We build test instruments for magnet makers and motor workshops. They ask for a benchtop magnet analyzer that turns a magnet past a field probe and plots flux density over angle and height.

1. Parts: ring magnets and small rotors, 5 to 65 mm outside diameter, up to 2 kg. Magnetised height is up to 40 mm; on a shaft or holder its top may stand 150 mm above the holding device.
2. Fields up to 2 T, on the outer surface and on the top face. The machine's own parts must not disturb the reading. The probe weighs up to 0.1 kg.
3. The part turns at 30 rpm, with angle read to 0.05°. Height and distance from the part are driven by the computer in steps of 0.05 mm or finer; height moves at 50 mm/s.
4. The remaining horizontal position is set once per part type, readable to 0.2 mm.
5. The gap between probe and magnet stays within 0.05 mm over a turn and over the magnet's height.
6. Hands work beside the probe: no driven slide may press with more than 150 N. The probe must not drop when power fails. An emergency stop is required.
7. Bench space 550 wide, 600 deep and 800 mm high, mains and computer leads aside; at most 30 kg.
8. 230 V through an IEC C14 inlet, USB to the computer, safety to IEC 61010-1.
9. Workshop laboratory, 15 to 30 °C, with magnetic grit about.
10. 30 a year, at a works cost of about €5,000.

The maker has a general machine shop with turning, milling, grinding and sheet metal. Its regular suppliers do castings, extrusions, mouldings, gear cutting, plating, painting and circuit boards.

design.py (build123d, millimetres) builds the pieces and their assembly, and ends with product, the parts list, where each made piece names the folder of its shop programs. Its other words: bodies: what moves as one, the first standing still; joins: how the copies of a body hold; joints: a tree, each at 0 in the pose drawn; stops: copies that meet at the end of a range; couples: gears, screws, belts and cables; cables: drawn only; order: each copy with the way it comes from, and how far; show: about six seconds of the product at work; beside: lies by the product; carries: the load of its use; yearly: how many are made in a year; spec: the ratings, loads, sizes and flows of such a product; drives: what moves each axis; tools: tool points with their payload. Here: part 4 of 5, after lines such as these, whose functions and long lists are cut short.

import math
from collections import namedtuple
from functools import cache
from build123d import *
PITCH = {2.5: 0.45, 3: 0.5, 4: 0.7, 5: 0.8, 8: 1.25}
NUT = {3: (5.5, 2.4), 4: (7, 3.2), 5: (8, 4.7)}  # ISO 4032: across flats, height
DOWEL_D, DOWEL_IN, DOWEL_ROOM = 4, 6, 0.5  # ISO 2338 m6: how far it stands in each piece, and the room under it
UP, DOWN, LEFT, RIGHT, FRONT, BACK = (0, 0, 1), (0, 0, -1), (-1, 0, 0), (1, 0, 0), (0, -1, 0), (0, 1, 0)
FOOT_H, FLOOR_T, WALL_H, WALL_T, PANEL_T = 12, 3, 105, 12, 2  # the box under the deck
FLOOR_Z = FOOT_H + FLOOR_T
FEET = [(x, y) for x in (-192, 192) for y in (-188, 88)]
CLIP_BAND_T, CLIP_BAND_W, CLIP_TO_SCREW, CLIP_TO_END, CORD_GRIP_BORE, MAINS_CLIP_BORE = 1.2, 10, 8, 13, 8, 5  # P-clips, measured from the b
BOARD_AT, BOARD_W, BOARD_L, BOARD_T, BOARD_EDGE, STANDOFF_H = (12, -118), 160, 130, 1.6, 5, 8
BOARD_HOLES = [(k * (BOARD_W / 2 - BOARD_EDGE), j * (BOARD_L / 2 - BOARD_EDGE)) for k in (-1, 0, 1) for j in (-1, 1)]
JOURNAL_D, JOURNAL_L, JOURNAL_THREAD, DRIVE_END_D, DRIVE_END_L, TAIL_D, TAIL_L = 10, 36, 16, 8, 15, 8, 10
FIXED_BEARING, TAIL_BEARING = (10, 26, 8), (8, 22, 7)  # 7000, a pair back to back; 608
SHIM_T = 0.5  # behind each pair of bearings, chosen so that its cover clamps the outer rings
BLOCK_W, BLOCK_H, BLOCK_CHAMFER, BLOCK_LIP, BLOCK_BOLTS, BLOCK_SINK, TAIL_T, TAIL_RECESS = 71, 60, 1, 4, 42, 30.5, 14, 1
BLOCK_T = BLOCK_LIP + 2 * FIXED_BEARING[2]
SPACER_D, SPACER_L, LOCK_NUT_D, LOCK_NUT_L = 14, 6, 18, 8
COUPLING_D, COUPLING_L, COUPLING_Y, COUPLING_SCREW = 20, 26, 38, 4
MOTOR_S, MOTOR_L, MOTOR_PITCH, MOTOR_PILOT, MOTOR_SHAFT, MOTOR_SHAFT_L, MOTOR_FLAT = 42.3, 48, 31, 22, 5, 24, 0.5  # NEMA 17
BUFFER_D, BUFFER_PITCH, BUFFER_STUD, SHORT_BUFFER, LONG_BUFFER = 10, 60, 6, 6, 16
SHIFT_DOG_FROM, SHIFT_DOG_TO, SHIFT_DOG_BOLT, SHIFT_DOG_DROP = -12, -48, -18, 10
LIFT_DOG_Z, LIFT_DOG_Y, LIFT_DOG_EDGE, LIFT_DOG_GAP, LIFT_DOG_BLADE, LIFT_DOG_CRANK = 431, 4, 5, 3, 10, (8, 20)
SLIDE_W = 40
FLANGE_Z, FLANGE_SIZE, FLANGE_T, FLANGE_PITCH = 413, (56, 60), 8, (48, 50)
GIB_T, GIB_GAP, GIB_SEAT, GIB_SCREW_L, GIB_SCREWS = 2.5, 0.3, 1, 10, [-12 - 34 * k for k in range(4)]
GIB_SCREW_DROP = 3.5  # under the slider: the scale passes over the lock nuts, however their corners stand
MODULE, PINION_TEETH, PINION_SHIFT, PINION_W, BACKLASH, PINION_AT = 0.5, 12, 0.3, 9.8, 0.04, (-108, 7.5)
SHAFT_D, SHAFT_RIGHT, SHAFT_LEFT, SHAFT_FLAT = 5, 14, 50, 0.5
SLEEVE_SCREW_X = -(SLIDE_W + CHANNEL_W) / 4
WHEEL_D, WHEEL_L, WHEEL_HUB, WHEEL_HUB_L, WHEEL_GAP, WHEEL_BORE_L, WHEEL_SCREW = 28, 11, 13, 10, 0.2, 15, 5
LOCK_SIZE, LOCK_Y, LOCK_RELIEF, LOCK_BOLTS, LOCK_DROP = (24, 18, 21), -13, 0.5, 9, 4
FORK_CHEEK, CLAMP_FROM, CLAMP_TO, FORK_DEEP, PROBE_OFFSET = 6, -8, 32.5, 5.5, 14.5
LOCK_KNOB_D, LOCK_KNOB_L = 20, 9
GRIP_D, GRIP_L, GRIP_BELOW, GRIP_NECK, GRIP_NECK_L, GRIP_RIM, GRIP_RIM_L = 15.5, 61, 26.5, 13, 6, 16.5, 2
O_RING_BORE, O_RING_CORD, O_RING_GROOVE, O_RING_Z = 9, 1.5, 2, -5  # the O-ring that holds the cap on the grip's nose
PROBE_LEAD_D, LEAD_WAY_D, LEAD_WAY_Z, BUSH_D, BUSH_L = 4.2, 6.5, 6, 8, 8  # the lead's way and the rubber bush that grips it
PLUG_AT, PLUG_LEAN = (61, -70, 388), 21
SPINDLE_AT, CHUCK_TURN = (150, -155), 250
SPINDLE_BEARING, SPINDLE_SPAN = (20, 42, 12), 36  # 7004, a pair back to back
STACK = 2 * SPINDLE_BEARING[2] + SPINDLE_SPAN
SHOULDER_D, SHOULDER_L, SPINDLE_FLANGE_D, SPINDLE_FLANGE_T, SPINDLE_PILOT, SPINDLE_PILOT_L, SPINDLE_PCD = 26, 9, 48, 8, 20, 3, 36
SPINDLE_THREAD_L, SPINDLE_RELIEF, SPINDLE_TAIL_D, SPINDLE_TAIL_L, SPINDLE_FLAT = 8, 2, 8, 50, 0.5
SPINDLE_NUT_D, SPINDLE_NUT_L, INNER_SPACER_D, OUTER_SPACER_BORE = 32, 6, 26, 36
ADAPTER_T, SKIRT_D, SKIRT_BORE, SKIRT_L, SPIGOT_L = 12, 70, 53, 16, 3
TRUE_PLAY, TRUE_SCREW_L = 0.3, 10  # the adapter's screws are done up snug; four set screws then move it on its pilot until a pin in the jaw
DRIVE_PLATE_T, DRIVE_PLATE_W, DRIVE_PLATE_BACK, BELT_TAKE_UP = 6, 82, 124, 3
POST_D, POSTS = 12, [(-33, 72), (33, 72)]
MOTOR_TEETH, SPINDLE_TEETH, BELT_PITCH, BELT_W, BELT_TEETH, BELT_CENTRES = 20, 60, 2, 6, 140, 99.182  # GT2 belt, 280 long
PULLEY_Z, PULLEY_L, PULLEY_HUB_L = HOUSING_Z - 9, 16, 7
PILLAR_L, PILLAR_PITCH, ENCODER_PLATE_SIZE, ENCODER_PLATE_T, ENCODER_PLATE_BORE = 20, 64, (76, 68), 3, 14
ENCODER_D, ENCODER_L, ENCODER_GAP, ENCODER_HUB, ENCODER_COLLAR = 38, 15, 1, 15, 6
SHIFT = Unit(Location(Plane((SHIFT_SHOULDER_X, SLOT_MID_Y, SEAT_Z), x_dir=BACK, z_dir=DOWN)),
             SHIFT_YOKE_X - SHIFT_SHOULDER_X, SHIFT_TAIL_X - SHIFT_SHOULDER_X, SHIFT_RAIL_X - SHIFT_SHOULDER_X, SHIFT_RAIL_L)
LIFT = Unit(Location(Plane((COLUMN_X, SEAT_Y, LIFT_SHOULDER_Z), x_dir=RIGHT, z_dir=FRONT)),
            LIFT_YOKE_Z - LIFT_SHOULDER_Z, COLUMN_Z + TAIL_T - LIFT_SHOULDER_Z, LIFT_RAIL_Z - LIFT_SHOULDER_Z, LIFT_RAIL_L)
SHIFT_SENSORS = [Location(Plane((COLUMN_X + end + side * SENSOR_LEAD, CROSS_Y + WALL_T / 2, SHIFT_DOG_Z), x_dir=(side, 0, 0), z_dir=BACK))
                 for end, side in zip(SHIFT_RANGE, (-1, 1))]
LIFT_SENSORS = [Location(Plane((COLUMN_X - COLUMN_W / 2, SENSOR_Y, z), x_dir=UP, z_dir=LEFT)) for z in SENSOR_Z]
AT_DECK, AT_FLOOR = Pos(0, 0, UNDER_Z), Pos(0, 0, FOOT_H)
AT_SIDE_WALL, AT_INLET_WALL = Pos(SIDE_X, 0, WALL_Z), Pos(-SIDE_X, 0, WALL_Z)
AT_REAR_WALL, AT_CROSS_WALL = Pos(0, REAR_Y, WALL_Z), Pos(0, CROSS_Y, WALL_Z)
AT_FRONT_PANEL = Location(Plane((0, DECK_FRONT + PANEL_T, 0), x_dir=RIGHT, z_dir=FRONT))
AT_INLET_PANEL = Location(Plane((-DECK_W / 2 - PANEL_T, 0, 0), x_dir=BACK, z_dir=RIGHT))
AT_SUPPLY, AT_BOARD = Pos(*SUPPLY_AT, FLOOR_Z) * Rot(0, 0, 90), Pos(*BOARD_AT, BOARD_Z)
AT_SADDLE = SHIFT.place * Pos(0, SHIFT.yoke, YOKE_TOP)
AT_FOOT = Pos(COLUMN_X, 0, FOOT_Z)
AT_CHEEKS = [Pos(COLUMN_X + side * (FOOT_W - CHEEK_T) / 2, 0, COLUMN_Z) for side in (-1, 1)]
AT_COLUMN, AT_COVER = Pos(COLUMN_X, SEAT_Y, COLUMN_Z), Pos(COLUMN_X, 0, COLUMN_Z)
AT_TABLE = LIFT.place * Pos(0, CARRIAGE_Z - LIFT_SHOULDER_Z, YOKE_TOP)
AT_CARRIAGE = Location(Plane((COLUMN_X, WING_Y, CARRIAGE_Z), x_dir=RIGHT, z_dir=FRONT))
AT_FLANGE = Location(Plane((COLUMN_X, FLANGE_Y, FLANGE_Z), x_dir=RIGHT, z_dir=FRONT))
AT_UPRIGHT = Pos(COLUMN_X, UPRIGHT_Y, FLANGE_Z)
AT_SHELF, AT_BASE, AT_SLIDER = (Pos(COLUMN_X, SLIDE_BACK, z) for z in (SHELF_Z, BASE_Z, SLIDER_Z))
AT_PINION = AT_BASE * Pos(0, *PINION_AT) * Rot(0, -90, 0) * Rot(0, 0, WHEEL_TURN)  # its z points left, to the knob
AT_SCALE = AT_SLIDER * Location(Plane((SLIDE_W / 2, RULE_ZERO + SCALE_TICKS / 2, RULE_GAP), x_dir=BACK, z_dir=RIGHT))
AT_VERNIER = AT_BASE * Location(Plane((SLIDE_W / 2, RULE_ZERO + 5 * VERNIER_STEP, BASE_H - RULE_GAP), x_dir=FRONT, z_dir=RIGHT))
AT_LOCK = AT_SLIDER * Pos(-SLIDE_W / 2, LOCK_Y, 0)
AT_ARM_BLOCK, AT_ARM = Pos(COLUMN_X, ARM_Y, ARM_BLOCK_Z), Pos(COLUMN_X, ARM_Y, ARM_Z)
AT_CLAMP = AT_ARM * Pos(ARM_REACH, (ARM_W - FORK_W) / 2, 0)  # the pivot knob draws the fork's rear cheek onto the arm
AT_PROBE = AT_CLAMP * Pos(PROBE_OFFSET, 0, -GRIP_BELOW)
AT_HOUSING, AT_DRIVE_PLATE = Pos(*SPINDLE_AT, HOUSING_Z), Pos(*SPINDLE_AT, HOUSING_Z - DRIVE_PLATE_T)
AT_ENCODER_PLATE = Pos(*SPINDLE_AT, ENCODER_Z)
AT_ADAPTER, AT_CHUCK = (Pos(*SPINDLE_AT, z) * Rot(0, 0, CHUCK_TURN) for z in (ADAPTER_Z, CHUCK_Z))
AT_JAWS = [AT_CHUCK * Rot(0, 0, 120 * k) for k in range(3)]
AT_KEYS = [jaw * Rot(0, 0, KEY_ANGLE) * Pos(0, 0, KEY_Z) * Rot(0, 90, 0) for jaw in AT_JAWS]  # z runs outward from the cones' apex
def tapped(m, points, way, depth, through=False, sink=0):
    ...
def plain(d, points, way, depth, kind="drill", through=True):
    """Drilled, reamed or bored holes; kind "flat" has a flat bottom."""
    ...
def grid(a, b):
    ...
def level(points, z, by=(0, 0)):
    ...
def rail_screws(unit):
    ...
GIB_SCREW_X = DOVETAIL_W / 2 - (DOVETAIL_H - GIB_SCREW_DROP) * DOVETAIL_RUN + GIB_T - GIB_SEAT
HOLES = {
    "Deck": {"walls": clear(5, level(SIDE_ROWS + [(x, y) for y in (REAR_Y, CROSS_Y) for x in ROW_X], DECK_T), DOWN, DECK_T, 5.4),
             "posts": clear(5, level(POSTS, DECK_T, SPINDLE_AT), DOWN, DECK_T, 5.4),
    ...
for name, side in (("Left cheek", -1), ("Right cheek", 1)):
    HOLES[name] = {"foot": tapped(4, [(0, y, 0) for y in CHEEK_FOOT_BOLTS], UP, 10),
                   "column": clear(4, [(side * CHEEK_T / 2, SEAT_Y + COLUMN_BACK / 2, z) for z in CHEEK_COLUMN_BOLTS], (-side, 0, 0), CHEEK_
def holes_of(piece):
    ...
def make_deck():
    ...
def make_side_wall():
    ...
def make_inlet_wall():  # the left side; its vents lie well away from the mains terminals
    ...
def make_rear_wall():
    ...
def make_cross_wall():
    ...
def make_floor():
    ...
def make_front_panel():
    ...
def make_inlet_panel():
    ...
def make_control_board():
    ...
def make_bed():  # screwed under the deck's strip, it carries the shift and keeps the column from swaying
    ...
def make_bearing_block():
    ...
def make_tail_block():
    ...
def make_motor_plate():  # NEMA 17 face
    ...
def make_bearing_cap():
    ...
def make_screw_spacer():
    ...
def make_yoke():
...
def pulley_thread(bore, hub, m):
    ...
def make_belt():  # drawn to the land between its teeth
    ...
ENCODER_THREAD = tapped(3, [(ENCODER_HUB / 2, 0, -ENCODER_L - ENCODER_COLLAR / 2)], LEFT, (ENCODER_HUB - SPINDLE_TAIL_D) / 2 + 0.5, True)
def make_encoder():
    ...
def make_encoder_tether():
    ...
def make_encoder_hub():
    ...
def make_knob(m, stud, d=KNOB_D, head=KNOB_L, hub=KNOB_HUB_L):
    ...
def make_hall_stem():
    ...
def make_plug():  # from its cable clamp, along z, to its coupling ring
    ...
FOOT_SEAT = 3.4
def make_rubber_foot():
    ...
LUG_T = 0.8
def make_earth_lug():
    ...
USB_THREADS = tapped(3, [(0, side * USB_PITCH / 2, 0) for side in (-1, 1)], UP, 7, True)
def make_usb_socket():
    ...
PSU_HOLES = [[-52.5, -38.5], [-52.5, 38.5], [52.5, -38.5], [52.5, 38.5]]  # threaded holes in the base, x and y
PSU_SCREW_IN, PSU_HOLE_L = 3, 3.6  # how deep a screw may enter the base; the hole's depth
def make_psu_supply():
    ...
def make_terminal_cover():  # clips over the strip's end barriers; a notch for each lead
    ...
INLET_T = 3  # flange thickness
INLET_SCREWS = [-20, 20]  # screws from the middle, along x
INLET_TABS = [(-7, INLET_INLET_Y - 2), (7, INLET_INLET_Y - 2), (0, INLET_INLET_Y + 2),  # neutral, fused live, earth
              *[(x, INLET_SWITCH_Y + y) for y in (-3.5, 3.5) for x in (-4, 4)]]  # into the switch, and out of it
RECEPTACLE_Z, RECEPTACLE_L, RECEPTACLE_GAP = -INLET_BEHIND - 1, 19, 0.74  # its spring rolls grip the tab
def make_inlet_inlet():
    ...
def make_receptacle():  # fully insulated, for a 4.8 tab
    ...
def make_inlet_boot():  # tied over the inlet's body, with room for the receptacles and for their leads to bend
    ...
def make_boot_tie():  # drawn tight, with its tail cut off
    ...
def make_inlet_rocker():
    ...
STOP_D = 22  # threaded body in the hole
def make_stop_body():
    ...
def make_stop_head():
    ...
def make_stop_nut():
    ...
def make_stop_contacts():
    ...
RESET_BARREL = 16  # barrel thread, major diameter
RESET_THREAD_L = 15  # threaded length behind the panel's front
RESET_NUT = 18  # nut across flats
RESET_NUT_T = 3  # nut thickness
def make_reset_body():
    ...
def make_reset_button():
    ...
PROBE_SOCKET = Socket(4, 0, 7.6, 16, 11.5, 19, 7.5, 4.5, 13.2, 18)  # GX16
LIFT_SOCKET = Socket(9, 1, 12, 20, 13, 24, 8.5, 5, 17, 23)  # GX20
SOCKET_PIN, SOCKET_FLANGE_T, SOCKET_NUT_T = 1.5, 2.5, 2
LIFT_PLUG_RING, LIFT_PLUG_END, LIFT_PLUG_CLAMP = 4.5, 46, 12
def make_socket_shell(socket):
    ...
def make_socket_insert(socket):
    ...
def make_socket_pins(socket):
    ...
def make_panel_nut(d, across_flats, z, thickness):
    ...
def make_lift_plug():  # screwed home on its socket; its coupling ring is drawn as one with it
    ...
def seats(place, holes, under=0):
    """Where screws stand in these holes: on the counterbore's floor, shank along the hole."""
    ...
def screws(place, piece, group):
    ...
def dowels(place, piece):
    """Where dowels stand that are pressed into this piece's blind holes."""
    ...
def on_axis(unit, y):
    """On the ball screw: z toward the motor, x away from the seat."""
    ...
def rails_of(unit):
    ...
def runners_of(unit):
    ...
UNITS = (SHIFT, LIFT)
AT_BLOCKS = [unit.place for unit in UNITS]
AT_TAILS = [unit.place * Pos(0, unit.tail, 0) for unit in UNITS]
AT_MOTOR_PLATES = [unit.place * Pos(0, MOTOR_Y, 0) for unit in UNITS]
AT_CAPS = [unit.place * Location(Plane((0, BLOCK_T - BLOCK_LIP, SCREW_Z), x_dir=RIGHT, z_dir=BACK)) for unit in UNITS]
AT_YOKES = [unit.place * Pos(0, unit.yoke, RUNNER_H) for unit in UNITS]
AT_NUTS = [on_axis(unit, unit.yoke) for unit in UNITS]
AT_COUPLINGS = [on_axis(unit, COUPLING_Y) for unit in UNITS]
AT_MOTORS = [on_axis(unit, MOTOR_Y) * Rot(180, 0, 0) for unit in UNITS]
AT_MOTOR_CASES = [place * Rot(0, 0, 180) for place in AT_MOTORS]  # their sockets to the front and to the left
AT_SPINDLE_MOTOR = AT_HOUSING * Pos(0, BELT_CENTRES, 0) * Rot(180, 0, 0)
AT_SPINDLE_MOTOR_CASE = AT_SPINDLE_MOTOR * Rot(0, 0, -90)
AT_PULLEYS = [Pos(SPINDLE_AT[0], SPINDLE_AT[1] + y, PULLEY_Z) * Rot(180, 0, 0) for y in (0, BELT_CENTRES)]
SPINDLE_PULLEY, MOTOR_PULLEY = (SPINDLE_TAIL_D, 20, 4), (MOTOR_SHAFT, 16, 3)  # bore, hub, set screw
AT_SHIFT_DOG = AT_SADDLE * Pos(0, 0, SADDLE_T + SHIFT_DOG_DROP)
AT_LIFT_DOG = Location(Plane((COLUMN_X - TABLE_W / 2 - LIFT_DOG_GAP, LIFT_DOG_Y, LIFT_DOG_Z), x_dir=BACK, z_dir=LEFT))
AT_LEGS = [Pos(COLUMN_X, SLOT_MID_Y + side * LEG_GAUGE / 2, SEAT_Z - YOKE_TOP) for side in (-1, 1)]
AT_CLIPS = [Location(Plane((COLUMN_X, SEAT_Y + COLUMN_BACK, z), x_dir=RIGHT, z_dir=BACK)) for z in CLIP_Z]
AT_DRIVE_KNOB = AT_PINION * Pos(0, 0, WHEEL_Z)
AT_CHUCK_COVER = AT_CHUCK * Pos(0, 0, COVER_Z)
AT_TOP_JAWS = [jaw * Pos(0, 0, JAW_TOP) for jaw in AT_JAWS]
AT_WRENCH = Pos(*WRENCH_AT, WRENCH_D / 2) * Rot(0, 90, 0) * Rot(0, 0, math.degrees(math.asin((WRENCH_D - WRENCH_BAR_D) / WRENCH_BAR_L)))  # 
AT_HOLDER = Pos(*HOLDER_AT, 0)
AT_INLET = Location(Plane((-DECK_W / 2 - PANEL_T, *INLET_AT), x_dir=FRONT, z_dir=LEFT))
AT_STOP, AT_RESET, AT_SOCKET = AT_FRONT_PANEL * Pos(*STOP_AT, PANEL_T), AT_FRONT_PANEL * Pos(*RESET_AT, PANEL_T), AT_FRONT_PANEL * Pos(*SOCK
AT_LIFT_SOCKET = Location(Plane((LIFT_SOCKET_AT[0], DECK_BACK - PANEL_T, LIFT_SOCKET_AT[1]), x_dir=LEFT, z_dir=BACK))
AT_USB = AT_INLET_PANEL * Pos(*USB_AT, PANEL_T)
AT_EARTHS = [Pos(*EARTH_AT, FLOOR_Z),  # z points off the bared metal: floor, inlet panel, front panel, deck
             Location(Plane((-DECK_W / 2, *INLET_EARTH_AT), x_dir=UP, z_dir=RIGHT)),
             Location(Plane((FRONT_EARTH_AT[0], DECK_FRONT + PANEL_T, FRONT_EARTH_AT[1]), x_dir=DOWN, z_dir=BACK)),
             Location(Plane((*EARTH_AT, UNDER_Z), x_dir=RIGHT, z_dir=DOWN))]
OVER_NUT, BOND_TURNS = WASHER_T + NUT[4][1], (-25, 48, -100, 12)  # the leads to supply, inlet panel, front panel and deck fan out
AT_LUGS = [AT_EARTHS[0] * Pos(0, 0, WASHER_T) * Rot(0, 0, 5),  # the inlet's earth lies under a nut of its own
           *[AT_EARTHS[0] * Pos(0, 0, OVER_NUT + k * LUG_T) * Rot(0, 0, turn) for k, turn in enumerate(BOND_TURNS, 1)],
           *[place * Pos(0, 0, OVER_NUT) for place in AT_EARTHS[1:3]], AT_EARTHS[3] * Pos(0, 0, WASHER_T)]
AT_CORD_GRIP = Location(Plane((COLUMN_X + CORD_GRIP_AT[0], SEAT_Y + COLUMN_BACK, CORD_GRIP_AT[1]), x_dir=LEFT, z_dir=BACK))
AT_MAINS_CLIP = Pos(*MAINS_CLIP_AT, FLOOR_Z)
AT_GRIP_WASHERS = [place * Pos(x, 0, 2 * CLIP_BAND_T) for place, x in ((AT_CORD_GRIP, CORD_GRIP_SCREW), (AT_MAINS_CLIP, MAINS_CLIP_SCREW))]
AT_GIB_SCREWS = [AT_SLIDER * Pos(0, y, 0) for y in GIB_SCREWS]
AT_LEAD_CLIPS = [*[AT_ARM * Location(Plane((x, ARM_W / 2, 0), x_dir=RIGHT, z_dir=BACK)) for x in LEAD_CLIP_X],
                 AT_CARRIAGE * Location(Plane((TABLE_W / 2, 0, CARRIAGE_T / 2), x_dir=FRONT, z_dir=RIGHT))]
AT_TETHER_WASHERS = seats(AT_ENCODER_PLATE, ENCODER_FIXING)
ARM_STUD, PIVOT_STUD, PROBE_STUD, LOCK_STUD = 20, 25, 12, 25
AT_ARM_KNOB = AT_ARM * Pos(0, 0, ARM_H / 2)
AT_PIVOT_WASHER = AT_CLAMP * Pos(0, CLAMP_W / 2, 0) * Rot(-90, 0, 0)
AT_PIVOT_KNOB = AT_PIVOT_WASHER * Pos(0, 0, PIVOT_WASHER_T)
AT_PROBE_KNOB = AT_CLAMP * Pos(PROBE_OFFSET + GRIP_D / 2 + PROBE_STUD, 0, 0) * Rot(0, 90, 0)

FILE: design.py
AT_LOCK_KNOB = AT_LOCK * Pos(-LOCK_STUD, 0, -LOCK_DROP) * Rot(0, -90, 0)
AT_PLUG = Pos(PLUG_AT) * Rot(0, 180 + PLUG_LEAN, 0)


def on_flat(place, z, radius, length):
    """A set screw whose tip bears on a shaft's flat."""
    return place * Pos(radius + length, 0, z) * Rot(0, 90, 0)


if __name__ == "__main__":
    cap, button, grub = make_cap_screw, make_button_screw, make_set_screw

    leg, post, top_jaw, chuck_pinion, dowel = make_leg(), make_post(), make_top_jaw(), make_chuck_pinion(), make_dowel(DOWEL_D, 2 * DOWEL_IN)
    bearing_block, tail_block, motor_plate, bearing_cap = make_bearing_block(), make_tail_block(), make_motor_plate(), make_bearing_cap()
    yoke, screw_spacer, runner, ball_nut, coupling = make_yoke(), make_screw_spacer(), make_runner(), make_ball_nut(), make_coupling()
    motor, motor_shaft, sensor, cable_clip, circlip = make_motor(), make_motor_shaft(), make_sensor(), make_cable_clip(), make_circlip()
    shift_rail, lift_rail, short_buffer, long_buffer = make_rail(SHIFT), make_rail(LIFT), make_buffer(SHORT_BUFFER), make_buffer(LONG_BUFFER)
    lock_nut, pillar, standoff = make_lock_nut(JOURNAL_D, LOCK_NUT_D, LOCK_NUT_L, SPACER_D), make_pillar(), make_standoff()
    rubber_foot, earth_lug, countersunk_screw = make_rubber_foot(), make_earth_lug(), make_countersunk_screw()
    toothed_washer, receptacle, thin_nut, lead_clip = make_toothed_washer(), make_receptacle(), make_thin_nut(), make_lead_clip()
    fixed_places = [on_axis(unit, k * FIXED_BEARING[2]) for unit in UNITS for k in (0, 1)]
    tail_places = [on_axis(unit, unit.tail - TAIL_RECESS - TAIL_BEARING[2]) for unit in UNITS]
    spindle_places = [AT_HOUSING * Pos(0, 0, z) for z in (STACK - SPINDLE_BEARING[2], 0)]
    spindle_motor_holes = plain(3.4, level(grid(MOTOR_PITCH, MOTOR_PITCH), 0, (0, BELT_CENTRES)), UP, DRIVE_PLATE_T)

    assembly = Compound(children=[
        AT_DECK * make_deck(),  # Deck-1
        AT_SIDE_WALL * make_side_wall(),  # Side wall-1
        AT_INLET_WALL * make_inlet_wall(),  # Inlet wall-1
        AT_REAR_WALL * make_rear_wall(),  # Rear wall-1
        AT_CROSS_WALL * make_cross_wall(),  # Cross wall-1
        AT_FLOOR * make_floor(),  # Floor-1
        AT_FRONT_PANEL * make_front_panel(),  # Front panel-1
        AT_INLET_PANEL * make_inlet_panel(),  # Inlet panel-1
        *[seat * cap(5, 12) for seat in screws(AT_DECK, "Deck", "walls") + screws(AT_DECK, "Deck", "posts")],  # Deck screw
        *[seat * cap(5, 16) for seat in screws(AT_SIDE_WALL, "Side wall", "corners") + screws(AT_INLET_WALL, "Inlet wall", "corners")],  # Corner screw
        *[seat * button(5, 12) for seat in screws(AT_FLOOR, "Floor", "walls")],  # Floor screw
        *[seat * button(4, 10) for seat in screws(AT_FRONT_PANEL, "Front panel", "walls")],  # Front panel screw
        *[seat * button(3, 8) for seat in screws(AT_INLET_PANEL, "Inlet panel", "wall")],  # Inlet panel screw
        *[Pos(*at, FOOT_H) * rubber_foot for at in FEET],  # Rubber foot
        *[seat * button(5, 12) for seat in seats(AT_FLOOR, HOLES["Floor"]["feet"], -FOOT_SEAT)],  # Foot screw
        *[Pos(*at, FLOOR_Z) * make_nut(5) for at in FEET],  # Foot nut

        AT_SUPPLY * make_psu_supply(),  # Power supply-1
        AT_SUPPLY * make_terminal_cover(),  # Terminal cover-1
        *[seat * button(3, 6) for seat in screws(AT_FLOOR, "Floor", "supply")],  # Supply screw
        AT_BOARD * make_control_board(),  # Control board-1
        *[AT_BOARD * Pos(*at, -STANDOFF_H) * standoff for at in BOARD_HOLES],  # Standoff
        *[seat * button(3, 6) for seat in screws(AT_FLOOR, "Floor", "board") + screws(AT_BOARD, "Control board", "posts")],  # Board screw
        *[seat * button(4, 16) for seat in screws(AT_FLOOR, "Floor", "earth")],  # Earth stud
        *[place * Pos(0, 0, -PANEL_T) * Rot(180, 0, 0) * button(4, 12) for place in AT_EARTHS[1:3]],  # Panel stud
        AT_EARTHS[3] * Pos(0, 0, WASHER_T + LUG_T) * button(4, 6),  # Earth screw-1
        *[place * toothed_washer for place in AT_EARTHS],  # Earth washer
        *[AT_EARTHS[0] * Pos(0, 0, z) * make_nut(4) for z in (WASHER_T + LUG_T, OVER_NUT + (1 + len(BOND_TURNS)) * LUG_T)],  # Earth nut
        *[place * Pos(0, 0, z) * make_nut(4) for place in AT_EARTHS[1:3] for z in (WASHER_T, OVER_NUT + LUG_T)],  # Earth nut
        *[place * earth_lug for place in AT_LUGS],  # Earth lug
        AT_INLET * make_inlet_inlet(),  # Mains inlet-1
        *[AT_INLET * Pos(*tab, RECEPTACLE_Z) * receptacle for tab in INLET_TABS],  # Receptacle
        AT_INLET * make_inlet_boot(),  # Inlet boot-1
        AT_INLET * make_boot_tie(),  # Boot tie-1
        AT_INLET * make_inlet_rocker(),  # Mains rocker-1
        *[AT_INLET * Pos(x, 0, INLET_T) * countersunk_screw for x in INLET_SCREWS],  # Inlet screw
        *[AT_INLET * Pos(x, 0, -PANEL_T - NUT[3][1]) * make_nut(3) for x in INLET_SCREWS],  # Inlet nut
        AT_USB * make_usb_socket(),  # USB socket-1
        *[seat * button(3, 8) for seat in screws(AT_INLET_PANEL, "Inlet panel", "usb")],  # USB screw
        AT_STOP * make_stop_body(),  # Stop body-1
        AT_STOP * make_stop_head(),  # Stop head-1
        AT_STOP * make_stop_nut(),  # Stop nut-1
        AT_STOP * make_stop_contacts(),  # Stop contacts-1
        AT_RESET * make_reset_body(),  # Reset body-1
        AT_RESET * make_reset_button(),  # Reset button-1
        AT_RESET * make_panel_nut(RESET_BARREL, RESET_NUT, -PANEL_T - RESET_NUT_T, RESET_NUT_T),  # Reset nut-1
        AT_SOCKET * make_socket_shell(PROBE_SOCKET),  # Socket shell-1
        AT_SOCKET * make_socket_insert(PROBE_SOCKET),  # Socket insert-1
        AT_SOCKET * make_socket_pins(PROBE_SOCKET),  # Socket pins-1
        AT_SOCKET * make_panel_nut(PROBE_SOCKET.thread, PROBE_SOCKET.nut, PANEL_T, SOCKET_NUT_T),  # Socket nut-1
        AT_LIFT_SOCKET * make_socket_shell(LIFT_SOCKET),  # Lift socket shell-1
        AT_LIFT_SOCKET * make_socket_insert(LIFT_SOCKET),  # Lift socket insert-1
        AT_LIFT_SOCKET * make_socket_pins(LIFT_SOCKET),  # Lift socket pins-1
        AT_LIFT_SOCKET * make_panel_nut(LIFT_SOCKET.thread, LIFT_SOCKET.nut, PANEL_T, SOCKET_NUT_T),  # Lift socket nut-1
        AT_LIFT_SOCKET * make_lift_plug(),  # Lift plug-1

        SHIFT.place * make_bed(),  # Bed-1
        *[seat * cap(4, 16) for seat in screws(SHIFT.place, "Bed", "deck")],  # Bed screw
        *[seat * dowel for seat in dowels(AT_DECK, "Deck")],  # Bed dowel
        *[place * shift_rail for place in rails_of(SHIFT)],  # Shift rail
        *[place * runner for place in runners_of(SHIFT)],  # Shift runner
        *[place * lift_rail for place in rails_of(LIFT)],  # Lift rail
        *[place * runner for place in runners_of(LIFT)],  # Lift runner
        *[seat * cap(3, 10) for rail in rails_of(SHIFT) for seat in seats(rail, rail_holes(SHIFT))],  # Shift rail screw
        *[seat * cap(3, 10) for rail in rails_of(LIFT) for seat in seats(rail, rail_holes(LIFT))],  # Lift rail screw
        *[place * yoke for place in AT_YOKES],  # Yoke
        *[seat * dowel for place in AT_YOKES for seat in dowels(place, "Yoke")],  # Yoke dowel
        *[seat * cap(3, 8) for place in AT_YOKES for group in ("outer", "inner") for seat in screws(place, "Yoke", group)],  # Runner screw
        on_axis(SHIFT, 0) * make_ball_screw(SHIFT),  # Shift screw-1
        on_axis(LIFT, 0) * make_ball_screw(LIFT),  # Lift screw-1
        AT_NUTS[0] * ball_nut,  # Shift nut-1
        AT_NUTS[1] * ball_nut,  # Lift nut-1
        *[seat * cap(4, 16) for place in AT_NUTS for seat in seats(place, NUT_HOLES)],  # Nut screw
        *[place * bearing_block for place in AT_BLOCKS],  # Bearing block
        *[place * tail_block for place in AT_TAILS],  # Tail block
        *[place * motor_plate for place in AT_MOTOR_PLATES],  # Motor plate
        *[seat * cap(4, 35) for place in AT_BLOCKS for seat in screws(place, "Bearing block", "seat")],  # Bearing block screw
        *[seat * cap(4, 35) for place in AT_TAILS for seat in screws(place, "Tail block", "seat")],  # Tail block screw
        *[seat * cap(4, 35) for place in AT_MOTOR_PLATES for seat in screws(place, "Motor plate", "seat")],  # Motor plate screw
        *[on_axis(unit, -SHIM_T) * make_ring(19, FIXED_BEARING[1] - 0.1, SHIM_T) for unit in UNITS],  # Screw shim
        *[place * make_inner_ring(FIXED_BEARING) for place in fixed_places],  # Fixed bearing inner
        *[place * make_outer_ring(FIXED_BEARING) for place in fixed_places],  # Fixed bearing outer
        *[place * make_inner_ring(TAIL_BEARING) for place in tail_places],  # Tail bearing inner
        *[place * make_outer_ring(TAIL_BEARING) for place in tail_places],  # Tail bearing outer
        *[place * Pos(0, 0, -CIRCLIP_T) * circlip for place in tail_places],  # Circlip
        *[place * bearing_cap for place in AT_CAPS],  # Bearing cap
        *[seat * cap(3, 8) for place in AT_CAPS for seat in screws(place, "Bearing cap", "block")],  # Cap screw
        *[on_axis(unit, BLOCK_T - BLOCK_LIP) * screw_spacer for unit in UNITS],  # Screw spacer
        *[on_axis(unit, BLOCK_T - BLOCK_LIP + SPACER_L) * lock_nut for unit in UNITS],  # Lock nut
        *[place * coupling for place in AT_COUPLINGS],  # Coupling
        *[on_flat(place, COUPLING_SCREW, DRIVE_END_D / 2 - MOTOR_FLAT, 6) * grub(4, 6) for place in AT_COUPLINGS],  # Coupling screw
        *[on_flat(place, COUPLING_L - COUPLING_SCREW, MOTOR_SHAFT / 2 - MOTOR_FLAT, 6) * grub(4, 6) for place in AT_COUPLINGS],  # Coupling screw
        AT_MOTOR_CASES[0] * motor,  # Shift motor-1
        AT_MOTORS[0] * motor_shaft,  # Shift motor shaft-1
        AT_MOTOR_CASES[1] * motor,  # Lift motor-1
        AT_MOTORS[1] * motor_shaft,  # Lift motor shaft-1
        AT_MOTORS[1] * Pos(0, 0, -MOTOR_L) * make_brake(),  # Lift brake-1
        *[seat * cap(3, 12) for place in AT_MOTOR_PLATES for seat in screws(place, "Motor plate", "motor")],  # Motor screw
        *[seat * short_buffer for place in AT_BLOCKS for seat in screws(place, "Bearing block", "buffers")],  # Short buffer
        *[seat * long_buffer for place in AT_TAILS for seat in screws(place, "Tail block", "buffers")],  # Long buffer
        *[place * sensor for place in SHIFT_SENSORS + LIFT_SENSORS],  # Sensor
        *[seat * button(3, 10) for place in SHIFT_SENSORS + LIFT_SENSORS for seat in seats(place, SENSOR_FIXING)],  # Sensor screw

        AT_SADDLE * make_saddle(),  # Saddle-1
        *[seat * cap(4, 12) for group in ("yoke", "legs") for seat in screws(AT_SADDLE, "Saddle", group)],  # Saddle screw
        *[place * leg for place in AT_LEGS],  # Leg
        *[seat * dowel for place in AT_LEGS for seat in dowels(place, "Leg")],  # Leg dowel
        AT_SHIFT_DOG * make_shift_dog(),  # Shift dog-1
        *[seat * make_ring(3.2, 6, SHIFT_DOG_DROP) for seat in screws(AT_SADDLE, "Saddle", "dog")],  # Long sleeve
        *[seat * cap(3, 16) for seat in screws(AT_SHIFT_DOG, "Shift dog", "saddle")],  # Shift dog screw
        AT_FOOT * make_column_foot(),  # Column foot-1
        *[seat * cap(4, 16) for group in ("legs", "cheeks", "column") for seat in screws(AT_FOOT, "Column foot", group)],  # Column foot screw
        AT_CHEEKS[0] * make_left_cheek(),  # Left cheek-1
        AT_CHEEKS[1] * make_right_cheek(),  # Right cheek-1
        *[seat * cap(4, 12) for place, name in zip(AT_CHEEKS, ("Left cheek", "Right cheek")) for seat in screws(place, name, "column")],  # Cheek screw
        AT_COLUMN * make_column(),  # Column-1
        *[seat * dowel for seat in dowels(AT_COLUMN, "Column")],  # Column dowel
        AT_COVER * make_column_cover(),  # Column cover-1
        *[seat * button(4, 10) for seat in screws(AT_COVER, "Column cover", "blocks")],  # Cover screw
        *[place * cable_clip for place in AT_CLIPS],  # Cable clip
        *[seat * button(3, 12) for place in AT_CLIPS for seat in seats(place, CLIP_HOLE)],  # Clip screw
        AT_CORD_GRIP * make_p_clip(CORD_GRIP_BORE),  # Cord grip-1
        AT_MAINS_CLIP * make_p_clip(MAINS_CLIP_BORE),  # Mains clip-1
        *[place * make_ring(4.3, 9, WASHER_T) for place in AT_GRIP_WASHERS],  # Cord grip washer
        *[seat * button(4, 10) for seat in [AT_GRIP_WASHERS[0] * Pos(0, 0, WASHER_T), *screws(AT_FLOOR, "Floor", "mains clip")]],  # Cord grip screw
        AT_GRIP_WASHERS[1] * Pos(0, 0, WASHER_T) * make_nut(4),  # Cord grip nut-1

        AT_TABLE * make_table(),  # Table-1
        *[seat * dowel for seat in dowels(AT_TABLE, "Table")],  # Table dowel
        *[seat * cap(4, 12) for seat in screws(AT_TABLE, "Table", "yoke")],  # Table screw
        AT_LIFT_DOG * make_lift_dog(),  # Lift dog-1
        *[seat * make_ring(3.2, 6, LIFT_DOG_GAP) for seat in screws(AT_TABLE, "Table", "dog")],  # Short sleeve
        *[seat * button(3, 10) for seat in screws(AT_LIFT_DOG, "Lift dog", "table")],  # Lift dog screw
        AT_CARRIAGE * make_carriage_plate(),  # Carriage plate-1
        *[seat * cap(5, 12) for seat in screws(AT_CARRIAGE, "Carriage plate", "wings")],  # Carriage screw
        AT_FLANGE * make_bracket_flange(),  # Bracket flange-1
        *[seat * cap(4, 16) for seat in screws(AT_FLANGE, "Bracket flange", "carriage")],  # Flange screw
        AT_UPRIGHT * make_bracket_upright(),  # Bracket upright-1
        *[seat * make_dowel(DOWEL_D, FLANGE_T + 2 * DOWEL_IN) for seat in dowels(AT_UPRIGHT, "Bracket upright")],  # Bracket dowel
        *[seat * cap(4, 12) for seat in screws(AT_FLANGE, "Bracket flange", "upright")],  # Upright screw
        AT_SHELF * make_shelf(),  # Shelf-1
        *[seat * cap(5, 30) for seat in screws(AT_UPRIGHT, "Bracket upright", "shelf")],  # Shelf screw
        AT_BASE * make_slide_base(),  # Slide base-1
        *[seat * dowel for seat in dowels(AT_BASE, "Slide base")],  # Slide dowel
        *[seat * cap(4, 12) for seat in screws(AT_SHELF, "Shelf", "base")],  # Slide base screw
        AT_SLIDER * make_gib(),  # Gib-1
        *[on_flat(place, -GIB_SCREW_DROP, GIB_SCREW_X, GIB_SCREW_L) * grub(3, GIB_SCREW_L) for place in AT_GIB_SCREWS],  # Gib screw
        *[on_flat(place, -GIB_SCREW_DROP, SLIDE_W / 2, 0) * Rot(0, 0, 90) * thin_nut for place in AT_GIB_SCREWS],  # Gib nut
        *[seat * cap(3, 6) for seat in screws(AT_BASE, "Slide base", "stop")],  # Stop screw
        AT_PINION * make_sleeve(),  # Sleeve-1
        AT_BASE * Pos(SLEEVE_SCREW_X, PINION_AT[0], PINION_AT[1] - SEAT_R - 3) * Rot(180, 0, 0) * grub(3, 3),  # Sleeve screw-1
        AT_PINION * make_pinion_shaft(),  # Pinion shaft-1
        AT_DRIVE_KNOB * make_drive_knob(),  # Drive knob-1
        on_flat(AT_DRIVE_KNOB, WHEEL_SCREW, SHAFT_D / 2 - SHAFT_FLAT, 4) * grub(3, 4),  # Drive knob screw-1
        AT_SLIDER * make_slider(),  # Slider-1
        AT_SLIDER * make_rack(),  # Rack-1
        *[seat * cap(2.5, 8) for seat in screws(AT_SLIDER, "Slider", "rack")],  # Rack screw
        AT_SCALE * make_scale(),  # Scale-1
        AT_VERNIER * make_vernier(),  # Vernier-1
        *[seat * button(2.5, 5) for seat in screws(AT_SCALE, "Scale", "slider") + screws(AT_VERNIER, "Vernier", "base")],  # Scale screw
        AT_LOCK * make_lock_block(),  # Lock block-1
        *[seat * cap(3, 20) for seat in screws(AT_LOCK, "Lock block", "slider")],  # Lock block screw
        AT_LOCK_KNOB * make_knob(4, LOCK_STUD, LOCK_KNOB_D, LOCK_KNOB_L, 0),  # Lock knob-1
        AT_ARM_BLOCK * make_arm_block(),  # Arm block-1
        *[seat * cap(4, 20) for seat in screws(AT_ARM_BLOCK, "Arm block", "slider")],  # Arm block screw
        AT_ARM * make_arm(),  # Arm-1
        AT_ARM_KNOB * make_knob(5, ARM_STUD),  # Arm knob-1
        *[place * lead_clip for place in AT_LEAD_CLIPS],  # Lead clip
        *[seat * cap(3, 8) for place in AT_LEAD_CLIPS for seat in seats(place, LEAD_CLIP_HOLE)],  # Lead clip screw
        AT_CLAMP * make_probe_clamp(),  # Probe clamp-1
        *[seat * make_ring(3.2, 6, FORK_CHEEK) for seat in screws(AT_ARM, "Arm", "washer")],  # Pivot sleeve
        AT_PIVOT_WASHER * make_pivot_washer(),  # Pivot washer-1
        *[seat * button(3, 12) for seat in screws(AT_PIVOT_WASHER, "Pivot washer", "tail")],  # Pivot washer screw
        AT_PIVOT_KNOB * make_knob(5, PIVOT_STUD),  # Pivot knob-1
        AT_PROBE_KNOB * make_knob(5, PROBE_STUD),  # Probe knob-1
        AT_PROBE * make_probe_grip(),  # Probe grip-1
        AT_PROBE * make_hall_stem(),  # Hall stem-1
        AT_PROBE * Pos(0, 0, GRIP_L - BUSH_L) * make_ring(PROBE_LEAD_D, BUSH_D - 0.06, BUSH_L),  # Probe bush-1
        *[seat * grub(3, 3) for seat in screws(AT_PROBE, "Probe grip", "screw")],  # Probe bush screw
        AT_PROBE * Pos(0, 0, O_RING_Z) * make_o_ring(),  # Cap ring-1
        AT_PROBE * make_probe_cap(),  # Probe cap-1
        AT_PLUG * make_plug(),  # Probe plug-1

        AT_HOUSING * make_spindle_housing(),  # Spindle housing-1
        *[seat * cap(4, 12) for seat in screws(AT_HOUSING, "Spindle housing", "deck")],  # Housing screw
        AT_HOUSING * make_spindle(),  # Spindle-1
        AT_HOUSING * Pos(0, 0, STACK) * make_ring(30, SPINDLE_BEARING[1] - 0.1, SHIM_T),  # Spindle shim-1
        *[place * make_inner_ring(SPINDLE_BEARING) for place in spindle_places],  # Spindle bearing inner
        *[place * make_outer_ring(SPINDLE_BEARING) for place in spindle_places],  # Spindle bearing outer
        AT_HOUSING * Pos(0, 0, SPINDLE_BEARING[2]) * make_inner_spacer(),  # Inner spacer-1
        AT_HOUSING * Pos(0, 0, SPINDLE_BEARING[2]) * make_outer_spacer(),  # Outer spacer-1
        AT_HOUSING * Rot(180, 0, 0) * make_lock_nut(SPINDLE_BEARING[0], SPINDLE_NUT_D, SPINDLE_NUT_L, INNER_SPACER_D),  # Spindle nut-1
        AT_DRIVE_PLATE * make_drive_plate(),  # Drive plate-1
        *[seat * cap(4, 12) for seat in screws(AT_DRIVE_PLATE, "Drive plate", "housing")],  # Drive plate screw
        *[AT_HOUSING * Pos(*at, 0) * post for at in POSTS],  # Post
        *[seat * cap(5, 16) for seat in screws(AT_DRIVE_PLATE, "Drive plate", "posts")],  # Post screw
        AT_SPINDLE_MOTOR_CASE * motor,  # Spindle motor-1
        AT_SPINDLE_MOTOR * motor_shaft,  # Spindle motor shaft-1
        *[seat * cap(3, 10) for seat in seats(AT_DRIVE_PLATE, spindle_motor_holes)],  # Spindle motor screw
        AT_PULLEYS[0] * make_pulley(SPINDLE_TEETH, SPINDLE_PULLEY[0], 42, *SPINDLE_PULLEY[1:]),  # Spindle pulley-1
        AT_PULLEYS[1] * make_pulley(MOTOR_TEETH, MOTOR_PULLEY[0], 16, *MOTOR_PULLEY[1:]),  # Motor pulley-1
        on_flat(AT_PULLEYS[0], PULLEY_HUB_L / 2, SPINDLE_TAIL_D / 2 - SPINDLE_FLAT, 6) * grub(4, 6),  # Spindle pulley screw-1
        on_flat(AT_PULLEYS[1], PULLEY_HUB_L / 2, MOTOR_SHAFT / 2 - MOTOR_FLAT, 5) * grub(3, 5),  # Motor pulley screw-1
        Pos(*SPINDLE_AT, PULLEY_Z - (PULLEY_L + PULLEY_HUB_L) / 2) * make_belt(),  # Belt-1
        *[AT_DRIVE_PLATE * Pos(h.at) * Pos(0, 0, -PILLAR_L) * pillar for h in HOLES["Drive plate"]["pillars"]],  # Pillar
        AT_ENCODER_PLATE * make_encoder_plate(),  # Encoder plate-1
        *[seat * button(4, 8) for seat in screws(AT_ENCODER_PLATE, "Encoder plate", "pillars")],  # Encoder plate screw
        AT_ENCODER_PLATE * make_encoder(),  # Encoder-1
        AT_ENCODER_PLATE * make_encoder_hub(),  # Encoder hub-1
        AT_ENCODER_PLATE * make_encoder_tether(),  # Encoder tether-1
        *[place * make_ring(3.2, 7, SMALL_WASHER_T) for place in AT_TETHER_WASHERS],  # Encoder washer
        *[place * Pos(0, 0, SMALL_WASHER_T) * cap(3, 6) for place in AT_TETHER_WASHERS],  # Encoder screw
        on_flat(AT_ENCODER_PLATE, -ENCODER_L - ENCODER_COLLAR / 2, SPINDLE_TAIL_D / 2 - SPINDLE_FLAT, 4) * grub(3, 4),  # Encoder hub screw-1

        AT_ADAPTER * make_chuck_adapter(),  # Chuck adapter-1
        *[seat * cap(5, 16) for seat in screws(AT_ADAPTER, "Chuck adapter", "spindle")],  # Adapter screw
        *[seat * grub(5, TRUE_SCREW_L) for seat in seats(AT_ADAPTER, HOLES["Chuck adapter"]["true"], (SKIRT_D - SPINDLE_FLANGE_D) / 2 - TRUE_SCREW_L)],  # Truing screw
        AT_CHUCK * make_chuck_body(),  # Chuck body-1
        *[seat * cap(8, 60) for seat in screws(AT_CHUCK, "Chuck body", "adapter")],  # Chuck screw
        AT_CHUCK * make_scroll(),  # Scroll-1
        *[place * chuck_pinion for place in AT_KEYS],  # Chuck pinion
        *[seat * cap(4, 12) for seat in screws(AT_CHUCK, "Chuck body", "pins")],  # Pinion pin
        AT_CHUCK_COVER * make_chuck_cover(),  # Chuck cover-1

        *[seat * cap(3, 8) for seat in screws(AT_CHUCK_COVER, "Chuck cover", "hub")],  # Chuck cover screw
        AT_JAWS[0] * make_master_jaw_1(),  # First master jaw-1
        AT_JAWS[1] * make_master_jaw_2(),  # Second master jaw-1
        AT_JAWS[2] * make_master_jaw_3(),  # Third master jaw-1
        *[place * top_jaw for place in AT_TOP_JAWS],  # Top jaw
        *[seat * cap(4, 16) for place in AT_TOP_JAWS for seat in screws(place, "Top jaw", "master")],  # Jaw screw
        AT_WRENCH * make_chuck_key(),  # Chuck key-1
        AT_HOLDER * make_holder_blank(),  # Holder blank-1
    ])


# ================================================================ product
def n(name, *numbers):
    """Copies by number: n("Leg", 2) is Leg-2; n("Leg", 1, 2) is Leg-1 to Leg-2."""
    return [f"{name}-{k}" for k in range(numbers[0], numbers[-1] + 1)]


def one(*names):
    return [f"{name}-1" for name in names]


def share(name, each, unit):
    """The copies of a piece that belong to the shift (unit 0) or the lift (unit 1)."""
    return n(name, each * unit + 1, each * (unit + 1))


def at(place, *point):
    return list((place * Pos(*point)).position) if point else list(place.position)


def way(place, direction=UP):
    return [round(v, 6) for v in (place * Pos(direction)).position - place.position]


def threads(holes):
    return [{"male": False, "d": h.d, "pitch": PITCH[h.d], "from": list(h.at + h.way * h.sink), "to": list(h.at + h.way * h.depth)} for h in holes if h.kind == "tap"]


def thread(male, d, pitch, start, end):
    return [{"male": male, "d": d, "pitch": pitch, "from": [0, 0, start], "to": [0, 0, end]}]


def made(name, material, finish, **more):
    listed = threads(holes_of(name)) if name in HOLES else []
    return name, {"folder": name.lower().replace(" ", "_"), "material": material, "finish": finish, "threads": listed + more.pop("threads", []), **more}


def bought(name, what, material, finish, grams, **more):
    return name, {"bought": what, "material": material, "finish": finish, "grams": grams, **more}


def panel_socket(name, socket, shell, insert, pins, nut):
    """The four parts of a socket, with their grams."""
    what = f"GX aviation connector, {socket.thread} mm panel socket, {socket.pins + socket.middle} pins, 125 V, 5 A"
    return [bought(f"{name} shell", what, "zinc alloy", "nickel", shell, threads=thread(True, socket.thread, 1, 0, socket.front)),
            bought(f"{name} insert", what, "phenolic", "black plastic", insert),
            bought(f"{name} pins", what, "brass", "brass", pins),
            bought(f"{name} nut", what, "brass", "nickel", nut, threads=thread(False, socket.thread, 1, PANEL_T, PANEL_T + SOCKET_NUT_T))]


def standard(size, *names, finish="stainless steel"):
    return [(name, {"bought": size, "finish": finish}) for name in names]


PLATE, SHEET = "aluminium 6061-T6", "aluminium 5052-H32"
STAINLESS, MILD = "stainless steel 303", "free-cutting steel 11SMnPb30"
CLEAR, BLACK, PALE = "aluminium", "black anodised", "#c9c9c0 paint"
STEPPER = "NEMA 17 stepper motor, 42 x 48, D shaft 5, 0.55 N m, 2 A"
BRAKED = "NEMA 17 stepper motor, 42 x 48, D shaft 5, 0.55 N m, 2 A, with power-off brake 0.3 N m, 24 V 4 W"
ENCODER = "optical hollow-shaft encoder with spring tether, bore 8, 5000 lines with index, 5 V"
INLET = "IEC appliance inlet with switch and fuse, C14, 10 A, screwed, with a T2A fuse"
STOP = "emergency stop button 22 mm, 30 mm head, twist release, 1 NC, for the 24 V relay coil"
RESET = "panel push button 16 mm, momentary, flush, 3 A"
CHUCK = "three-jaw scroll chuck 100 mm for two-piece jaws, front mounting; scroll, pinions and master jaws hardened to 58 HRC and ground"
PIECES = dict([
    made("Deck", PLATE, PALE),
    *[made(name, PLATE, PALE) for name in ("Side wall", "Inlet wall", "Rear wall")],
    *[made(name, SHEET, PALE) for name in ("Front panel", "Inlet panel")],
    *[made(name, SHEET, CLEAR) for name in ("Floor", "Bearing cap", "Shift dog", "Lift dog", "Encoder plate", "Scale", "Vernier")],
    *[made(name, PLATE, CLEAR) for name in ("Cross wall", "Bed", "Bearing block", "Tail block", "Motor plate", "Yoke", "Saddle", "Leg", "Column foot", "Left cheek", "Right cheek",
                                            "Column", "Column cover", "Table", "Carriage plate", "Arm block", "Spindle housing", "Chuck adapter", "Drive plate", "Post")],
    made("Pivot washer", SHEET, BLACK),
    *[made(name, PLATE, BLACK) for name in ("Bracket flange", "Bracket upright", "Shelf", "Slide base", "Slider", "Lock block", "Probe clamp", "Probe grip", "Drive knob")],
    made("Arm", PLATE, "#8f8d84 anodised aluminium"),
    made("Gib", "brass C360", "#2a2a2a nickel"),
    made("Rack", "brass C360", "nickel"),
    made("Sleeve", "brass C360", "chrome"),
    made("Pinion shaft", STAINLESS, "stainless steel"),
    made("Probe cap", "acrylic", "clear"),
    made("Spindle", STAINLESS, "stainless steel", threads=thread(True, SPINDLE_BEARING[0], 1, -SPINDLE_THREAD_L, 0)),
    *[made(name, MILD, "blackened steel") for name in ("Screw spacer", "Inner spacer", "Outer spacer")],
    made("Top jaw", STAINLESS, "stainless steel"),
    made("Holder blank", PLATE, CLEAR),
    made("Control board", "FR4", "green plastic"),

    bought("Chuck body", CHUCK, "steel", "#5e4036 browned steel", 1865, threads=threads(holes_of("Chuck body"))),
    bought("Chuck cover", CHUCK, "steel", "blackened steel", 254),
    *[bought(name, CHUCK, "hardened steel", "ground steel", grams) for name, grams in (("Scroll", 188), ("Chuck pinion", 39))],
    *[bought(f"{name} master jaw", CHUCK, "hardened steel", "ground steel", 64, threads=threads(holes_of("Master jaw"))) for name in ("First", "Second", "Third")],
    bought("Pinion pin", CHUCK, "steel", "blackened steel", 2, threads=thread(True, 4, 0.7, -12, 0)),
    bought("Chuck cover screw", CHUCK, "steel", "blackened steel", 0.9, threads=thread(True, 3, 0.5, -8, 0)),
    bought("Chuck key", "chuck key with tommy bar, 8 mm square to DIN 79", "hardened steel", "blackened steel", 86),
    *[bought(f"{axis} {part}", f"profile rail and carriage miniature 15, long, light preload, {unit.rail_length} long, 6.37 kN", "bearing steel", "ground steel", grams, threads=listed)
      for axis, unit in (("Shift", SHIFT), ("Lift", LIFT)) for part, grams, listed in (("rail", 1.06 * unit.rail_length, []), ("runner", 92, threads(RUNNER_THREADS)))],
    *[bought(f"{axis} {part}", f"ball screw and nut 12 x 4, preloaded, ends machined, thread {TAIL_RECESS - unit.tail} long, 8.8 kN", "bearing steel", "ground steel", grams, threads=listed)
      for axis, unit in (("Shift", SHIFT), ("Lift", LIFT))
      for part, grams, listed in (("screw", 30 - 0.8 * unit.tail, thread(True, JOURNAL_D, 1, JOURNAL_L - JOURNAL_THREAD, JOURNAL_L)), ("nut", 140, []))],
    *[entry for axis, what in (("Shift", STEPPER), ("Spindle", STEPPER), ("Lift", BRAKED)) for entry in (
        bought(f"{axis} motor", what, "laminated steel", "black paint", 360, threads=threads(MOTOR_THREADS)),
        bought(f"{axis} motor shaft", what, STAINLESS, "ground steel", 10))],
    bought("Lift brake", BRAKED, "steel", "zinc steel", 190),
    bought("Coupling", "flexible beam coupling 20 x 26, bores 5 and 8, relieved inside for shafts that enter the beams", "aluminium", "aluminium", 16, threads=threads(COUPLING_THREADS)),
    bought("Lock nut", "bearing lock nut M10 x 1", "steel", "blackened steel", 10, threads=thread(False, JOURNAL_D, 1, 0, LOCK_NUT_L)),
    bought("Spindle nut", "bearing lock nut KM4, M20 x 1", "steel", "blackened steel", 19, threads=thread(False, SPINDLE_BEARING[0], 1, 0, SPINDLE_NUT_L)),
    bought("Circlip", "circlip DIN 471 for an 8 mm shaft", "spring steel", "blackened steel", 0.2, flexible=True),
    *[bought(f"{name} buffer", f"rubber buffer 10 x {length} with M4 stud", "rubber", "black rubber", 2, threads=thread(True, 4, 0.7, -BUFFER_STUD, 0))
      for name, length in (("Short", SHORT_BUFFER), ("Long", LONG_BUFFER))],
    bought("Sensor", "slotted optical sensor, 5 to 24 V, NPN output, with lead", "PBT", "black plastic", 4),
    bought("Cable clip", "nylon cable saddle for three cables", "PA6", "black plastic", 2),
    bought("Cord grip", "nylon P-clip 8 mm, 10 wide, M4, cord grip", "PA6", "black plastic", 0.75),
    bought("Mains clip", "nylon P-clip 5 mm, 10 wide, M4", "PA6", "black plastic", 0.55),
    bought("Lead clip", "nylon snap-in cable clip for a 4 mm lead, M3", "PA6", "black plastic", 0.6),
    *standard("ORING 9x1.5", "Cap ring", finish="black rubber"),
    bought("Probe bush", "rubber strain relief bush 8 x 8 for a 4.2 mm lead", "rubber", "black rubber", 0.3),
    bought("Spindle pulley", "timing pulley GT2, 60 teeth, 6 mm belt, bore 8", "aluminium", "aluminium", 31.5, threads=threads(pulley_thread(*SPINDLE_PULLEY))),
    bought("Motor pulley", "timing pulley GT2, 20 teeth, 6 mm belt, bore 5", "aluminium", "aluminium", 6, threads=threads(pulley_thread(*MOTOR_PULLEY))),
    bought("Belt", f"timing belt round-tooth 2 mm, 6 wide, endless, {BELT_TEETH * BELT_PITCH} long, {BELT_TEETH} teeth", "rubber", "black rubber", 2.1, flexible=True),
    bought("Encoder", ENCODER, "aluminium", "black plastic", 45),
    bought("Encoder hub", ENCODER, "aluminium", "aluminium", 10, threads=threads(ENCODER_THREAD)),
    bought("Encoder tether", ENCODER, "stainless spring steel", "stainless steel", 2.3, flexible=True),
    bought("Pillar", "hexagon standoff M4 x 20, male and female", "brass", "nickel", 7, threads=thread(False, 4, 0.7, 0, 8) + thread(True, 4, 0.7, PILLAR_L, PILLAR_L + DRIVE_PLATE_T - 0.5)),
    bought("Standoff", "hexagon standoff M3 x 8", "brass", "nickel", 1.3, threads=thread(False, 3, 0.5, 0, STANDOFF_H)),
    *[bought(f"{name} sleeve", f"spacer sleeve 3.2 x 6 x {length}", "aluminium", "aluminium", 0.06 * length) for name, length in (("Short", LIFT_DOG_GAP), ("Pivot", FORK_CHEEK), ("Long", SHIFT_DOG_DROP))],
    *[bought(f"{name} knob", f"fluted knob 23 with brass screw M5 x {stud}", "brass", "black plastic", 9, threads=thread(True, 5, 0.8, -stud, 0))
      for name, stud in (("Arm", ARM_STUD), ("Pivot", PIVOT_STUD), ("Probe", PROBE_STUD))],
    bought("Lock knob", f"fluted knob 20 with brass screw M4 x {LOCK_STUD}", "brass", "black plastic", 6, threads=thread(True, 4, 0.7, -LOCK_STUD, 0)),
    bought("Hall stem", "transverse Hall sensor on a glass-epoxy stem with brass ferrule, 2 T, 5 mA, 250 mV/T", "brass", "#56704f plastic", 3),
    bought("Probe plug", "round metal cable plug with coupling ring, GX16, 4 contacts", "zinc alloy", "nickel", 24),
    bought("Rubber foot", "rubber foot 25 x 12, screw hole M5, 14 kg", "rubber", "black rubber", 6),
    bought("Earth lug", "ring terminal M4 for 1.5 mm2", "copper", "tin", 1),
    bought("Earth washer", "serrated lock washer DIN 6798 A, M4", "spring steel", "zinc steel", 0.2),
    bought("Receptacle", "fully insulated push-on receptacle 4.8 x 0.8 for 1.5 mm2", "PA6", "blue plastic", 0.7),
    bought("Inlet boot", "rubber insulating boot for the back of an IEC inlet", "rubber", "black rubber", 13),
    bought("Boot tie", "nylon cable tie 2.5 x 200", "PA6", "black plastic", 0.5, flexible=True),
    bought("USB socket", "USB type B panel socket with lead, 5 V", "PVC", "black plastic", 12, threads=threads(USB_THREADS)),
    bought("Power supply", "enclosed power supply 24 V 108 W, 4.5 A, 129 x 97 x 30", "aluminium", "aluminium", 340, threads=threads(tapped(3, level(PSU_HOLES, 0), UP, PSU_HOLE_L))),
    bought("Terminal cover", "clip-on terminal cover for the supply's 7-way strip", "PC", "clear", 2.6),
    bought("Mains inlet", INLET, "pa6", "black plastic", 28),
    bought("Mains rocker", INLET, "pc", "red plastic", 1.5),
    bought("Stop body", STOP, "pa6", "black plastic", 14, threads=thread(True, STOP_D, 1.5, -13, -0.5)),
    bought("Stop head", STOP, "pa6", "red plastic", 9),
    bought("Stop nut", STOP, "pa6", "grey plastic", 4, threads=thread(False, STOP_D, 1.5, -8.1, -2)),
    bought("Stop contacts", STOP, "pa6", "grey plastic", 17),
    bought("Reset body", RESET, "stainless steel", "stainless steel", 13.7, threads=thread(True, RESET_BARREL, 1, -RESET_THREAD_L, -0.5)),
    bought("Reset button", RESET, "stainless steel", "stainless steel", 2.3),
    bought("Reset nut", RESET, "brass", "nickel", 2.4, threads=thread(False, RESET_BARREL, 1, -PANEL_T - RESET_NUT_T, -PANEL_T)),
    *panel_socket("Socket", PROBE_SOCKET, 9.6, 1.2, 1, 1.4),
    *panel_socket("Lift socket", LIFT_SOCKET, 15, 2.4, 3, 2.4),
    bought("Lift plug", "round metal cable plug with coupling ring and cable clamp, GX20, 10 contacts, 5 A", "zinc alloy", "nickel", 38,
           threads=thread(False, LIFT_SOCKET.thread, 1, LIFT_PLUG_RING, LIFT_SOCKET.front)),

    *[bought(f"{name} bearing {part}", f"angular contact ball bearing {size}, sealed, matched for light preload", "bearing steel", "steel", grams)
      for name, size, rings in (("Fixed", "7000, 10 x 26 x 8", (6, 13)), ("Spindle", "7004, 20 x 42 x 12", (22, 46))) for part, grams in zip(("inner", "outer"), rings)],
    *[bought(f"{name} shim", f"shim ring DIN 988, {size} x {SHIM_T}", "steel", "steel", grams) for name, size, grams in (("Screw", "19 x 26", 1), ("Spindle", "30 x 42", 2.7))],

    # Set screws, lock nuts, the feet's nuts and the screws in spindle and top jaws go in with medium thread locker.
    # The four truing screws go in without it: they are set afresh for each part type.
    *standard("BEARING 608", "Tail bearing inner", "Tail bearing outer", finish="steel"),
    *standard("ISO4762 M2.5x8", "Rack screw"),
    *standard("ISO4762 M3x6", "Stop screw", "Encoder screw"),
    *standard("ISO4762 M3x8", "Runner screw", "Cap screw", "Lead clip screw"),
    *standard("ISO4762 M3x10", "Shift rail screw", "Lift rail screw", "Spindle motor screw"),
    *standard("ISO4762 M3x12", "Motor screw"),
    *standard("ISO4762 M3x16", "Shift dog screw"),
    *standard("ISO4762 M3x20", "Lock block screw"),
    *standard("ISO4762 M4x12", "Saddle screw", "Cheek screw", "Table screw", "Upright screw", "Slide base screw", "Housing screw", "Drive plate screw"),
    *standard("ISO4762 M4x16", "Bed screw", "Nut screw", "Column foot screw", "Flange screw", "Jaw screw"),
    *standard("ISO4762 M4x20", "Arm block screw"),
    *standard("ISO4762 M4x35", "Bearing block screw", "Tail block screw", "Motor plate screw"),
    *standard("ISO4762 M5x12", "Deck screw", "Carriage screw"),
    *standard("ISO4762 M5x16", "Corner screw", "Post screw", "Adapter screw"),
    *standard("ISO4762 M5x30", "Shelf screw"),
    *standard("ISO4762 M8x60", "Chuck screw"),
    *standard("ISO7380 M2.5x5", "Scale screw"),
    *standard("ISO7380 M3x6", "Board screw", "Supply screw"),
    *standard("ISO7380 M3x8", "Inlet panel screw", "USB screw"),
    *standard("ISO7380 M3x10", "Sensor screw", "Lift dog screw"),
    *standard("ISO7380 M3x12", "Clip screw", "Pivot washer screw"),
    *standard("ISO7380 M4x6", "Earth screw"),
    *standard("ISO7380 M4x8", "Encoder plate screw"),
    *standard("ISO7380 M4x10", "Front panel screw", "Cover screw", "Cord grip screw"),
    *standard("ISO7380 M4x12", "Panel stud"),
    *standard("ISO7380 M4x16", "Earth stud"),
    *standard("ISO7380 M5x12", "Floor screw", "Foot screw"),
    *standard("ISO10642 M3x10", "Inlet screw"),
    *standard("ISO4026 M3x3", "Sleeve screw", "Probe bush screw"),
    *standard("ISO4026 M3x4", "Drive knob screw", "Encoder hub screw"),
    *standard("ISO4026 M3x5", "Motor pulley screw"),
    *standard("ISO4026 M3x10", "Gib screw"),
    *standard("ISO4026 M4x6", "Coupling screw", "Spindle pulley screw"),
    *standard("ISO4026 M5x10", "Truing screw"),
    *standard("ISO2338 4x12", "Bed dowel", "Yoke dowel", "Leg dowel", "Column dowel", "Table dowel", "Slide dowel"),
    *standard("ISO2338 4x20", "Bracket dowel"),
    *standard("ISO4035 M3", "Gib nut"),
    *standard("ISO4032 M3", "Inlet nut"),
    *standard("ISO4032 M4", "Earth nut", "Cord grip nut"),
    *standard("ISO7089 M3", "Encoder washer"),
    *standard("ISO7089 M4", "Cord grip washer"),
    *standard("ISO4032 M5", "Foot nut"),
])

AXES = ("Shift", "Lift")
MASTER_JAWS = one("First master jaw", "Second master jaw", "Third master jaw")


def standing(u):
    """What stands still in a screw unit."""
    axis = AXES[u]
    return (n(f"{axis} rail", 1, 2) + n(f"{axis} rail screw", 1, len(rail_screws(UNITS[u]))) + one(f"{axis} motor")
            + [c for name in ("Bearing block", "Tail block", "Motor plate", "Bearing cap", "Screw shim", "Tail bearing outer") for c in share(name, 1, u)]
            + [c for name in ("Bearing block screw", "Tail block screw", "Motor plate screw", "Fixed bearing outer", "Short buffer", "Long buffer", "Sensor") for c in share(name, 2, u)]
            + [c for name in ("Cap screw", "Motor screw", "Sensor screw") for c in share(name, 4, u)])


def travelling(u):
    return n(f"{AXES[u]} runner", 1, 2) + one(f"{AXES[u]} nut") + share("Yoke", 1, u) + share("Yoke dowel", 2, u) + share("Runner screw", 8, u) + share("Nut screw", 4, u)


def turning(u):
    return (one(f"{AXES[u]} screw", f"{AXES[u]} motor shaft") + share("Fixed bearing inner", 2, u) + n("Coupling screw", u + 1) + n("Coupling screw", u + 3)
            + [c for name in ("Tail bearing inner", "Circlip", "Screw spacer", "Lock nut", "Coupling") for c in share(name, 1, u)])
